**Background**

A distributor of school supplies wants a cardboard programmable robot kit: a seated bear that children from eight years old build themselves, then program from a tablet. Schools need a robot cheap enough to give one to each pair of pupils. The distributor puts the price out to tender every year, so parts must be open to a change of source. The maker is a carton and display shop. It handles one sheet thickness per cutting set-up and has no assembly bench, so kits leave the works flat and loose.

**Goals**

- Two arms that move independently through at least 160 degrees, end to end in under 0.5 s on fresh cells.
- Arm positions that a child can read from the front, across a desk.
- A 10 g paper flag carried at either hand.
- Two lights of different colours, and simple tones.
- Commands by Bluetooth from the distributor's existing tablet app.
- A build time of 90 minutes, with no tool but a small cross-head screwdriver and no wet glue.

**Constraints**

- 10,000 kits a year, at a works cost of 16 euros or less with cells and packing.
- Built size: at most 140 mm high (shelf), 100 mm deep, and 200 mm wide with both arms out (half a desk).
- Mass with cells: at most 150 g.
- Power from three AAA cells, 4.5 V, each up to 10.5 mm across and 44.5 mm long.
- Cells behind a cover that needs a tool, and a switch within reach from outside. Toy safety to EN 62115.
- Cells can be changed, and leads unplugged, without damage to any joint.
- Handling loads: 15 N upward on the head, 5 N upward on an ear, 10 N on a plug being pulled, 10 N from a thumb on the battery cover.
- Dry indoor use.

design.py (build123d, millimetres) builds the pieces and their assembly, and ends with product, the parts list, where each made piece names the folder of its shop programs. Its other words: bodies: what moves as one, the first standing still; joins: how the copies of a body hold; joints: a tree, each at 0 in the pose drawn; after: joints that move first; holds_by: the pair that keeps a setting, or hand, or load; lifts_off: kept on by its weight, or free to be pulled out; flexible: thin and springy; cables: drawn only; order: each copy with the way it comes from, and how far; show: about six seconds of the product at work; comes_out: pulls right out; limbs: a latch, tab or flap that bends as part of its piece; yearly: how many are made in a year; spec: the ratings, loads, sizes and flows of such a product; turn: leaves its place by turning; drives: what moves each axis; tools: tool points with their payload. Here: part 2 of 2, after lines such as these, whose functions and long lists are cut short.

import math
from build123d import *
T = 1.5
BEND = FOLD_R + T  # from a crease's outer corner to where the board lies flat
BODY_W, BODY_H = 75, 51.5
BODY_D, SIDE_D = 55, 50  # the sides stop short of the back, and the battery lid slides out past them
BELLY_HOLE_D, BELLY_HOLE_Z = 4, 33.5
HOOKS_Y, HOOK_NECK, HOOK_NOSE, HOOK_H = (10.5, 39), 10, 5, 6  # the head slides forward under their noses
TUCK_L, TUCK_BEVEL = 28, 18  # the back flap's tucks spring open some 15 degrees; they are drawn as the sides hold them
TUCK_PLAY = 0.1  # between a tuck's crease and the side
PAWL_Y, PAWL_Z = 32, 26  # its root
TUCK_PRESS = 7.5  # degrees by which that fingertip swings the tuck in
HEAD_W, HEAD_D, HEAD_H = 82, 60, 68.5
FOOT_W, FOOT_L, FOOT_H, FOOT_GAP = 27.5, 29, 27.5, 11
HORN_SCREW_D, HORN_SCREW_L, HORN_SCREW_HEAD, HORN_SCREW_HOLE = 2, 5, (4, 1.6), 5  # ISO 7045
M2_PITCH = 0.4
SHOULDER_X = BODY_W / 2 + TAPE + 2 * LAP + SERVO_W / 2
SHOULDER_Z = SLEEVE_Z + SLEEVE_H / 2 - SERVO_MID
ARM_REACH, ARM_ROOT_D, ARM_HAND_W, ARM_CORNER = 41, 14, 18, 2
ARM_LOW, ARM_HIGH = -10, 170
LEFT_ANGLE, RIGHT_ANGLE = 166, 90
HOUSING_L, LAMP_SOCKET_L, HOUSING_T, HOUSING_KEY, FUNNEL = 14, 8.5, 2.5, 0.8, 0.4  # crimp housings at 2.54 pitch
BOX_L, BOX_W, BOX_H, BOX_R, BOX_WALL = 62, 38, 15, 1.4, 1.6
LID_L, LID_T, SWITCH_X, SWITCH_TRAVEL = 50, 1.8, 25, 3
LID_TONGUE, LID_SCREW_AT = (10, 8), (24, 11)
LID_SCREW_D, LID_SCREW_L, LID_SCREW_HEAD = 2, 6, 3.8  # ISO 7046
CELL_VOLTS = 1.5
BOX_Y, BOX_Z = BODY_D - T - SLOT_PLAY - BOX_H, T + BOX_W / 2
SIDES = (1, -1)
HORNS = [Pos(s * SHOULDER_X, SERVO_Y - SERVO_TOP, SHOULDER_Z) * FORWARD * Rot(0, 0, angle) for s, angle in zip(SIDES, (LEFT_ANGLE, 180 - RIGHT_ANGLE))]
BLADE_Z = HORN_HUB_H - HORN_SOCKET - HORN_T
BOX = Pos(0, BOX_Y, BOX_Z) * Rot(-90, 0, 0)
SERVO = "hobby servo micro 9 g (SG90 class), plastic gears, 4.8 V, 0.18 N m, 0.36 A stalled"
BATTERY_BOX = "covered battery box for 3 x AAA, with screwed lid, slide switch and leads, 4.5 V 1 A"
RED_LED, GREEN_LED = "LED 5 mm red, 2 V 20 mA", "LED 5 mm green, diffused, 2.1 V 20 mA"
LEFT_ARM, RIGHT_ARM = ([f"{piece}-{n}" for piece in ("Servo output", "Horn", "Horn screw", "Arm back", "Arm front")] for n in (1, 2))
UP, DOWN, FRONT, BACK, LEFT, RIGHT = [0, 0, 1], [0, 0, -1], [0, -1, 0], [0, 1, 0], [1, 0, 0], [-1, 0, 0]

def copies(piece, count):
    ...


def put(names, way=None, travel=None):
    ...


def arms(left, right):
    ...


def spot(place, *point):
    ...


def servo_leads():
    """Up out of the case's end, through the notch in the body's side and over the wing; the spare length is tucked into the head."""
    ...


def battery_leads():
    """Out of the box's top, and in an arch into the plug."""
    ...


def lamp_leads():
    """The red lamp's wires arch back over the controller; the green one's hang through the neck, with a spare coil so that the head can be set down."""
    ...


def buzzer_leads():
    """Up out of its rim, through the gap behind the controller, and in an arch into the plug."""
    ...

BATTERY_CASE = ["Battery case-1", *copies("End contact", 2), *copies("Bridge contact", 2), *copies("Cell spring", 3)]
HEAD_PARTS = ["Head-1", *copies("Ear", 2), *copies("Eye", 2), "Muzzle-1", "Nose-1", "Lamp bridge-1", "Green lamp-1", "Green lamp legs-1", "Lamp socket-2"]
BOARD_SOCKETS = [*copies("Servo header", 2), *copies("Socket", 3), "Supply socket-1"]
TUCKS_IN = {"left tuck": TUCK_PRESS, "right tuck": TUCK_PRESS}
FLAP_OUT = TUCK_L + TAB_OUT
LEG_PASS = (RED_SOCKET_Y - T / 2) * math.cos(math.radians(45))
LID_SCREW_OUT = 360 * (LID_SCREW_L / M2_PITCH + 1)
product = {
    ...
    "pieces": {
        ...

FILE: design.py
        "Servo output": {"bought": SERVO, "material": "PA6", "finish": "white plastic", "grams": 0.4,
                         "threads": [{"male": False, "d": HORN_SCREW_D, "pitch": M2_PITCH, "from": [0, 0, 0], "to": [0, 0, -HORN_SCREW_HOLE]}]},
        "Horn": {"bought": "single-arm servo horn for a 4.8 mm spline", "material": "PA6", "finish": "white plastic", "grams": 0.3},
        "Horn screw": {"bought": "ISO7045 M2x5"},
        "Battery case": {"bought": BATTERY_BOX, "material": "ABS", "finish": "black plastic", "grams": 15,
                         "threads": [{"male": False, "d": LID_SCREW_D, "pitch": M2_PITCH, "from": [*LID_SCREW_AT, BOX_H - LID_T], "to": [*LID_SCREW_AT, BOX_H - LID_T - LID_SCREW_L]}]},
        "End contact": {"bought": BATTERY_BOX, "material": "steel DC01", "finish": "nickel", "grams": 0.15},
        "Bridge contact": {"bought": BATTERY_BOX, "material": "steel DC01", "finish": "nickel", "grams": 0.35},
        "Cell spring": {"bought": BATTERY_BOX, "material": "spring steel", "finish": "nickel", "grams": 0.1, "flexible": True},
        "Battery lid": {"bought": BATTERY_BOX, "material": "ABS", "finish": "black plastic", "grams": 3.5},
        "Lid screw": {"bought": BATTERY_BOX, "material": "cold-heading steel C10C", "finish": "nickel", "grams": 0.2,
                      "threads": [{"male": True, "d": LID_SCREW_D, "pitch": M2_PITCH, "from": [0, 0, -LID_SCREW_HEAD / 2 + LID_SCREW_D / 2], "to": [0, 0, -LID_SCREW_L]}]},
        "Switch knob": {"bought": BATTERY_BOX, "material": "ABS", "finish": "grey plastic", "grams": 0.1},
        "Cell": {"bought": "CELL AAA", "grams": 11.5},
        "Servo header": {"bought": "servo port with keyed shroud, 3 square pins at 2.54 mm pitch, 3 A", "material": "brass pins in PBT", "finish": "black plastic", "grams": 0.35},
        "Servo plug": {"bought": "servo lead's plug, 3 ways, 2.54 mm pitch, 3 A", "material": "brass contacts in PBT", "finish": "black plastic", "grams": 0.4},
        "Socket": {"bought": "JST PH socket B2B-PH-K, 2 ways, 2 A", "material": "brass pins in PA6", "finish": "white plastic", "grams": 0.15},
        "Plug": {"bought": "JST PH plug PHR-2, 2 ways, 2 A", "material": "brass contacts in PA6", "finish": "white plastic", "grams": 0.15},
        "Supply socket": {"bought": "JST XH socket B2B-XH-A, 2 ways, 3 A", "material": "brass pins in PA6", "finish": "red plastic", "grams": 0.25},
        "Supply plug": {"bought": "JST XH plug XHP-2, 2 ways, 3 A", "material": "brass contacts in PA6", "finish": "red plastic", "grams": 0.25},
        "Buzzer": {"bought": "piezo buzzer 14 x 4 with leads, 5 V 3 mA", "material": "ABS", "finish": "black plastic", "grams": 1},
        "Red lamp": {"bought": RED_LED, "material": "epoxy", "finish": "#c8101e plastic", "grams": 0.2},
        "Red lamp legs": {"bought": RED_LED, "material": "tinned steel", "finish": "tin", "grams": 0.07},
        "Green lamp": {"bought": GREEN_LED, "material": "epoxy", "finish": "#1e9c3c plastic", "grams": 0.2},
        "Green lamp legs": {"bought": GREEN_LED, "material": "tinned steel", "finish": "tin", "grams": 0.05},
        "Lamp socket": {"bought": "LED socket on a lead, for square legs of 0.5 mm, 2 ways, 2.54 mm pitch", "material": "brass contacts in PBT", "finish": "black plastic", "grams": 0.2},
    },
    "bodies": {"body": ["Body-1"], "left arm": LEFT_ARM, "right arm": RIGHT_ARM, "switch": ["Switch knob-1"],
               "head": HEAD_PARTS, "back flap": ["Back flap-1"], "lid screw": ["Lid screw-1"], "battery lid": ["Battery lid-1"]},
    "joins": [  # "glue" is double-sided tape. The controller is shut in by cradle and belly
        *[[ear, "Head-1", "press"] for ear in copies("Ear", 2)],
        *[[piece, "Head-1", "glue"] for piece in ("Eye-1", "Eye-2", "Muzzle-1", "Lamp bridge-1")],
        ["Nose-1", "Muzzle-1", "glue"],
        *[[f"{piece}-1", "Body-1", "glue"] for piece in ("Left foot", "Right foot", "Left sleeve", "Right sleeve", "Battery case", "Lamp socket")],
        ["Battery case-1", "Cradle-1", "glue"],
        ["Servo case-1", "Left sleeve-1", "glue"],
        ["Servo case-2", "Right sleeve-1", "glue"],
        *[[f"{a}-{n}", f"{b}-{n}", how] for n in (1, 2) for a, b, how in (
            ("Arm front", "Arm back", "glue"), ("Horn", "Arm back", "glue"), ("Servo plug", "Servo header", "press"))],
        *[[part, "Controller-1", "solder"] for part in BOARD_SOCKETS],
        *[[plug, socket, "press"] for plug, socket in zip(copies("Plug", 3), copies("Socket", 3))],
        ["Supply plug-1", "Supply socket-1", "press"],
        ["Buzzer-1", "Battery case-1", "glue"],
        ["Red lamp legs-1", "Lamp socket-1", "press"],
        ["Lamp socket-2", "Lamp bridge-1", "glue"],
        ["Green lamp legs-1", "Lamp socket-2", "press"],
    ],
    "joints": [
        {"name": "left shoulder", "type": "hinge", "on": "body", "moves": "left arm", "at": [SHOULDER_X, 0, SHOULDER_Z], "axis": [0, -1, 0], "range": [ARM_LOW - LEFT_ANGLE, ARM_HIGH - LEFT_ANGLE]},
        {"name": "right shoulder", "type": "hinge", "on": "body", "moves": "right arm", "at": [-SHOULDER_X, 0, SHOULDER_Z], "axis": [0, 1, 0], "range": [ARM_LOW - RIGHT_ANGLE, ARM_HIGH - RIGHT_ANGLE]},
        # To change the cells: pinch the pawls, pull the back flap off, undo the screw, and slide the lid out to the bear's right
        {"name": "back flap", "type": "slide", "on": "body", "moves": "back flap", "at": [0, BODY_D, BOX_Z], "axis": BACK, "range": [0, FLAP_OUT], "comes_out": True, "after": TUCKS_IN},
        {"name": "lid screw", "type": "screw", "on": "body", "moves": "lid screw", "at": spot(BOX, *LID_SCREW_AT, BOX_H), "axis": BACK, "pitch": M2_PITCH,
         "range": [0, LID_SCREW_OUT], "comes_out": True, "after": {"back flap": FLAP_OUT}},
        {"name": "battery lid", "type": "slide", "on": "body", "moves": "battery lid", "at": [0, BOX_Y + BOX_H, BOX_Z], "axis": RIGHT, "range": [0, BOX_L],
         "comes_out": True, "after": {"back flap": FLAP_OUT, "lid screw": LID_SCREW_OUT}},
        # To reach the plugs: with the back flap off, slide the head back; only at that end of its slide does it lift off the hooks
        {"name": "head lock", "type": "slide", "on": "body", "moves": "head", "at": [0, BODY_D / 2, BODY_H], "axis": BACK, "range": [0, HOOK_NOSE],
         "lifts_off": True, "after": {"back flap": FLAP_OUT}, "holds_by": ["Head-1", "Back flap-1"]},
        {"name": "switch", "type": "slide", "on": "body", "moves": "switch", "at": [SWITCH_X, BOX_Y + BOX_H, BOX_Z], "axis": DOWN, "range": [0, SWITCH_TRAVEL], "holds_by": ["Switch knob-1", "Battery case-1"]},
    ],
    "limbs": [{"name": name, "of": "Back flap-1", "at": [s * (BODY_W / 2 - TUCK_PLAY - 1.5 * T), BODY_D - BEND, PAWL_Z], "axis": [0, 0, -s], "range": [0, TUCK_PRESS],
               "box": [list(corner) for corner in zip(sorted((s * BOX_L / 2, s * HEAD_W / 2)), (-TUCK_L - T, -BEND), (0, BODY_H))]}
              for s, name in zip(SIDES, TUCKS_IN)],
    "drives": [{"joint": f"{side} shoulder", "by": [f"Servo case-{n}", f"Servo output-{n}"], "rated": 0.055, "peak": 0.165, "speed": 560, "brake": False}
               for n, side in ((1, "left"), (2, "right"))],
    "tools": [{"on": f"Arm front-{n}", "at": spot(place, ARM_REACH - ARM_CORNER, 0, BLADE_Z), "payload_kg": 0.01} for n, place in enumerate(HORNS, 1)],
    # Rails: 4.5 V from three AAA cells, through the box's switch (the only stop), a reverse guard and a 1 A
    #   resettable fuse, 0.75 A with both servos stalled; 3.3 V from the controller's regulator, 30 mA.
    # Battery box: red and black lead to J1, the only JST XH socket.
    # Left and right servo, each with its own driver and potentiometer: brown, red and orange lead to J2 and J3, 0.36 A each.
    # Green and red lamp: 6 mA each from the module, through 150 and 220 ohms, two wires to the sockets D1 and D2.
    # Buzzer: 3 mA through a transistor, two wires to J4. No cable crosses a shoulder. With the head off, all six plugs stand free near the body's rim.
    "cables": [*servo_leads(), *battery_leads(), *lamp_leads(), *buzzer_leads()],
    "order": [
        put(["Body-1"]),  # each piece of board comes here ready folded; the buyer folds it on its creases
        # The red lamp's bent legs are hooked through the belly hole, and locate its socket
        {"put": ["Red lamp-1", "Red lamp legs-1"], "turn": {"at": [0, T / 2, BELLY_HOLE_Z], "axis": RIGHT, "angle": 45},
         "path": [[0, -LEG_PASS, LEG_PASS], [0, -LAMP_SOCKET_L, -LAMP_SOCKET_L], [0, -FOOT_L, 0]]},
        put(["Lamp socket-1"], UP, 30),
        {"group": "controller", "steps": [put(["Controller-1"]), put(BOARD_SOCKETS, UP, 10)]},
        {"group": "filled box", "steps": [
            put([*BATTERY_CASE, "Switch knob-1"]), put(copies("Cell", 3), BACK, 20), put(["Battery lid-1"], RIGHT, 65), put(["Lid screw-1"], BACK, 10)]},
        {"group": "cradle", "steps": [
            put(["Cradle-1"]), put(["@filled box"], BACK, 10), put(["Buzzer-1"], FRONT, 10), put(["@controller"], FRONT, 40)]},
        put(["@cradle"], UP, 65),  # its tabs find the floor's slots before the box's tape touches
        put(["Left foot-1", "Right foot-1"], FRONT, 15),
        {"group": "left shoulder", "steps": [put(["Left sleeve-1"]), put(["Servo case-1", "Servo output-1"], FRONT, 30)]},
        put(["@left shoulder"], LEFT, 15),
        {"group": "right shoulder", "steps": [put(["Right sleeve-1"]), put(["Servo case-2", "Servo output-2"], FRONT, 30)]},
        put(["@right shoulder"], RIGHT, 15),
        put([*copies("Servo plug", 2), *copies("Plug", 3), "Supply plug-1"], UP, 25),
        {"group": "green lamp", "steps": [
            put(["Lamp bridge-1"]), put(["Green lamp-1", "Green lamp legs-1"], DOWN, 15), put(["Lamp socket-2"], FRONT, 25)]},
        {"group": "head", "steps": [
            put(["Head-1"]), put(["@green lamp"], DOWN, 75), put(["Ear-1"], LEFT, 15), put(["Ear-2"], RIGHT, 15),
            put(["Muzzle-1", "Eye-1", "Eye-2"], FRONT, 10), put(["Nose-1"], FRONT, 10)]},
        {"put": ["@head"], "path": [[0, HOOK_NOSE, 0], [0, 0, 20]]},  # down over the hooks, then forward under them
        put(["Back flap-1"], BACK, FLAP_OUT),
        *[step for n, arm in ((1, "left arm"), (2, "right arm")) for step in (
            {"group": arm, "steps": [put([f"Arm back-{n}"]), put([f"Arm front-{n}"], FRONT, 10), put([f"Horn-{n}"], FRONT, 10)]},
            put([f"@{arm}"], FRONT, 12))],
        put(copies("Horn screw", 2), FRONT, 10),
    ],
    "show": [
        {"move": arms(ARM_LOW, ARM_LOW), "seconds": 1},
        {"move": arms(80, ARM_LOW), "seconds": 0.7},
        {"move": arms(ARM_LOW, 80), "seconds": 0.7},
        {"light": True, "seconds": 0.4},
        {"move": arms(130, 130), "seconds": 0.9},
        {"move": arms(30, 30), "seconds": 0.7},
        {"move": arms(75, 75), "seconds": 0.5},
        {"move": arms(30, 30), "seconds": 0.5},
        {"move": arms(LEFT_ANGLE, RIGHT_ANGLE), "seconds": 0.9},
    ],
    "spec": {"size": [None, None, 120], "grams": 130, "volts": 3 * CELL_VOLTS,
             "loads": [{"on": "Head-1", "newtons": 15, "way": UP}, {"on": "Supply socket-1", "newtons": 10, "way": UP},
                       {"on": "Battery lid-1", "newtons": 10, "way": FRONT}, {"on": "Ear-1", "newtons": 5, "way": UP}]},
}
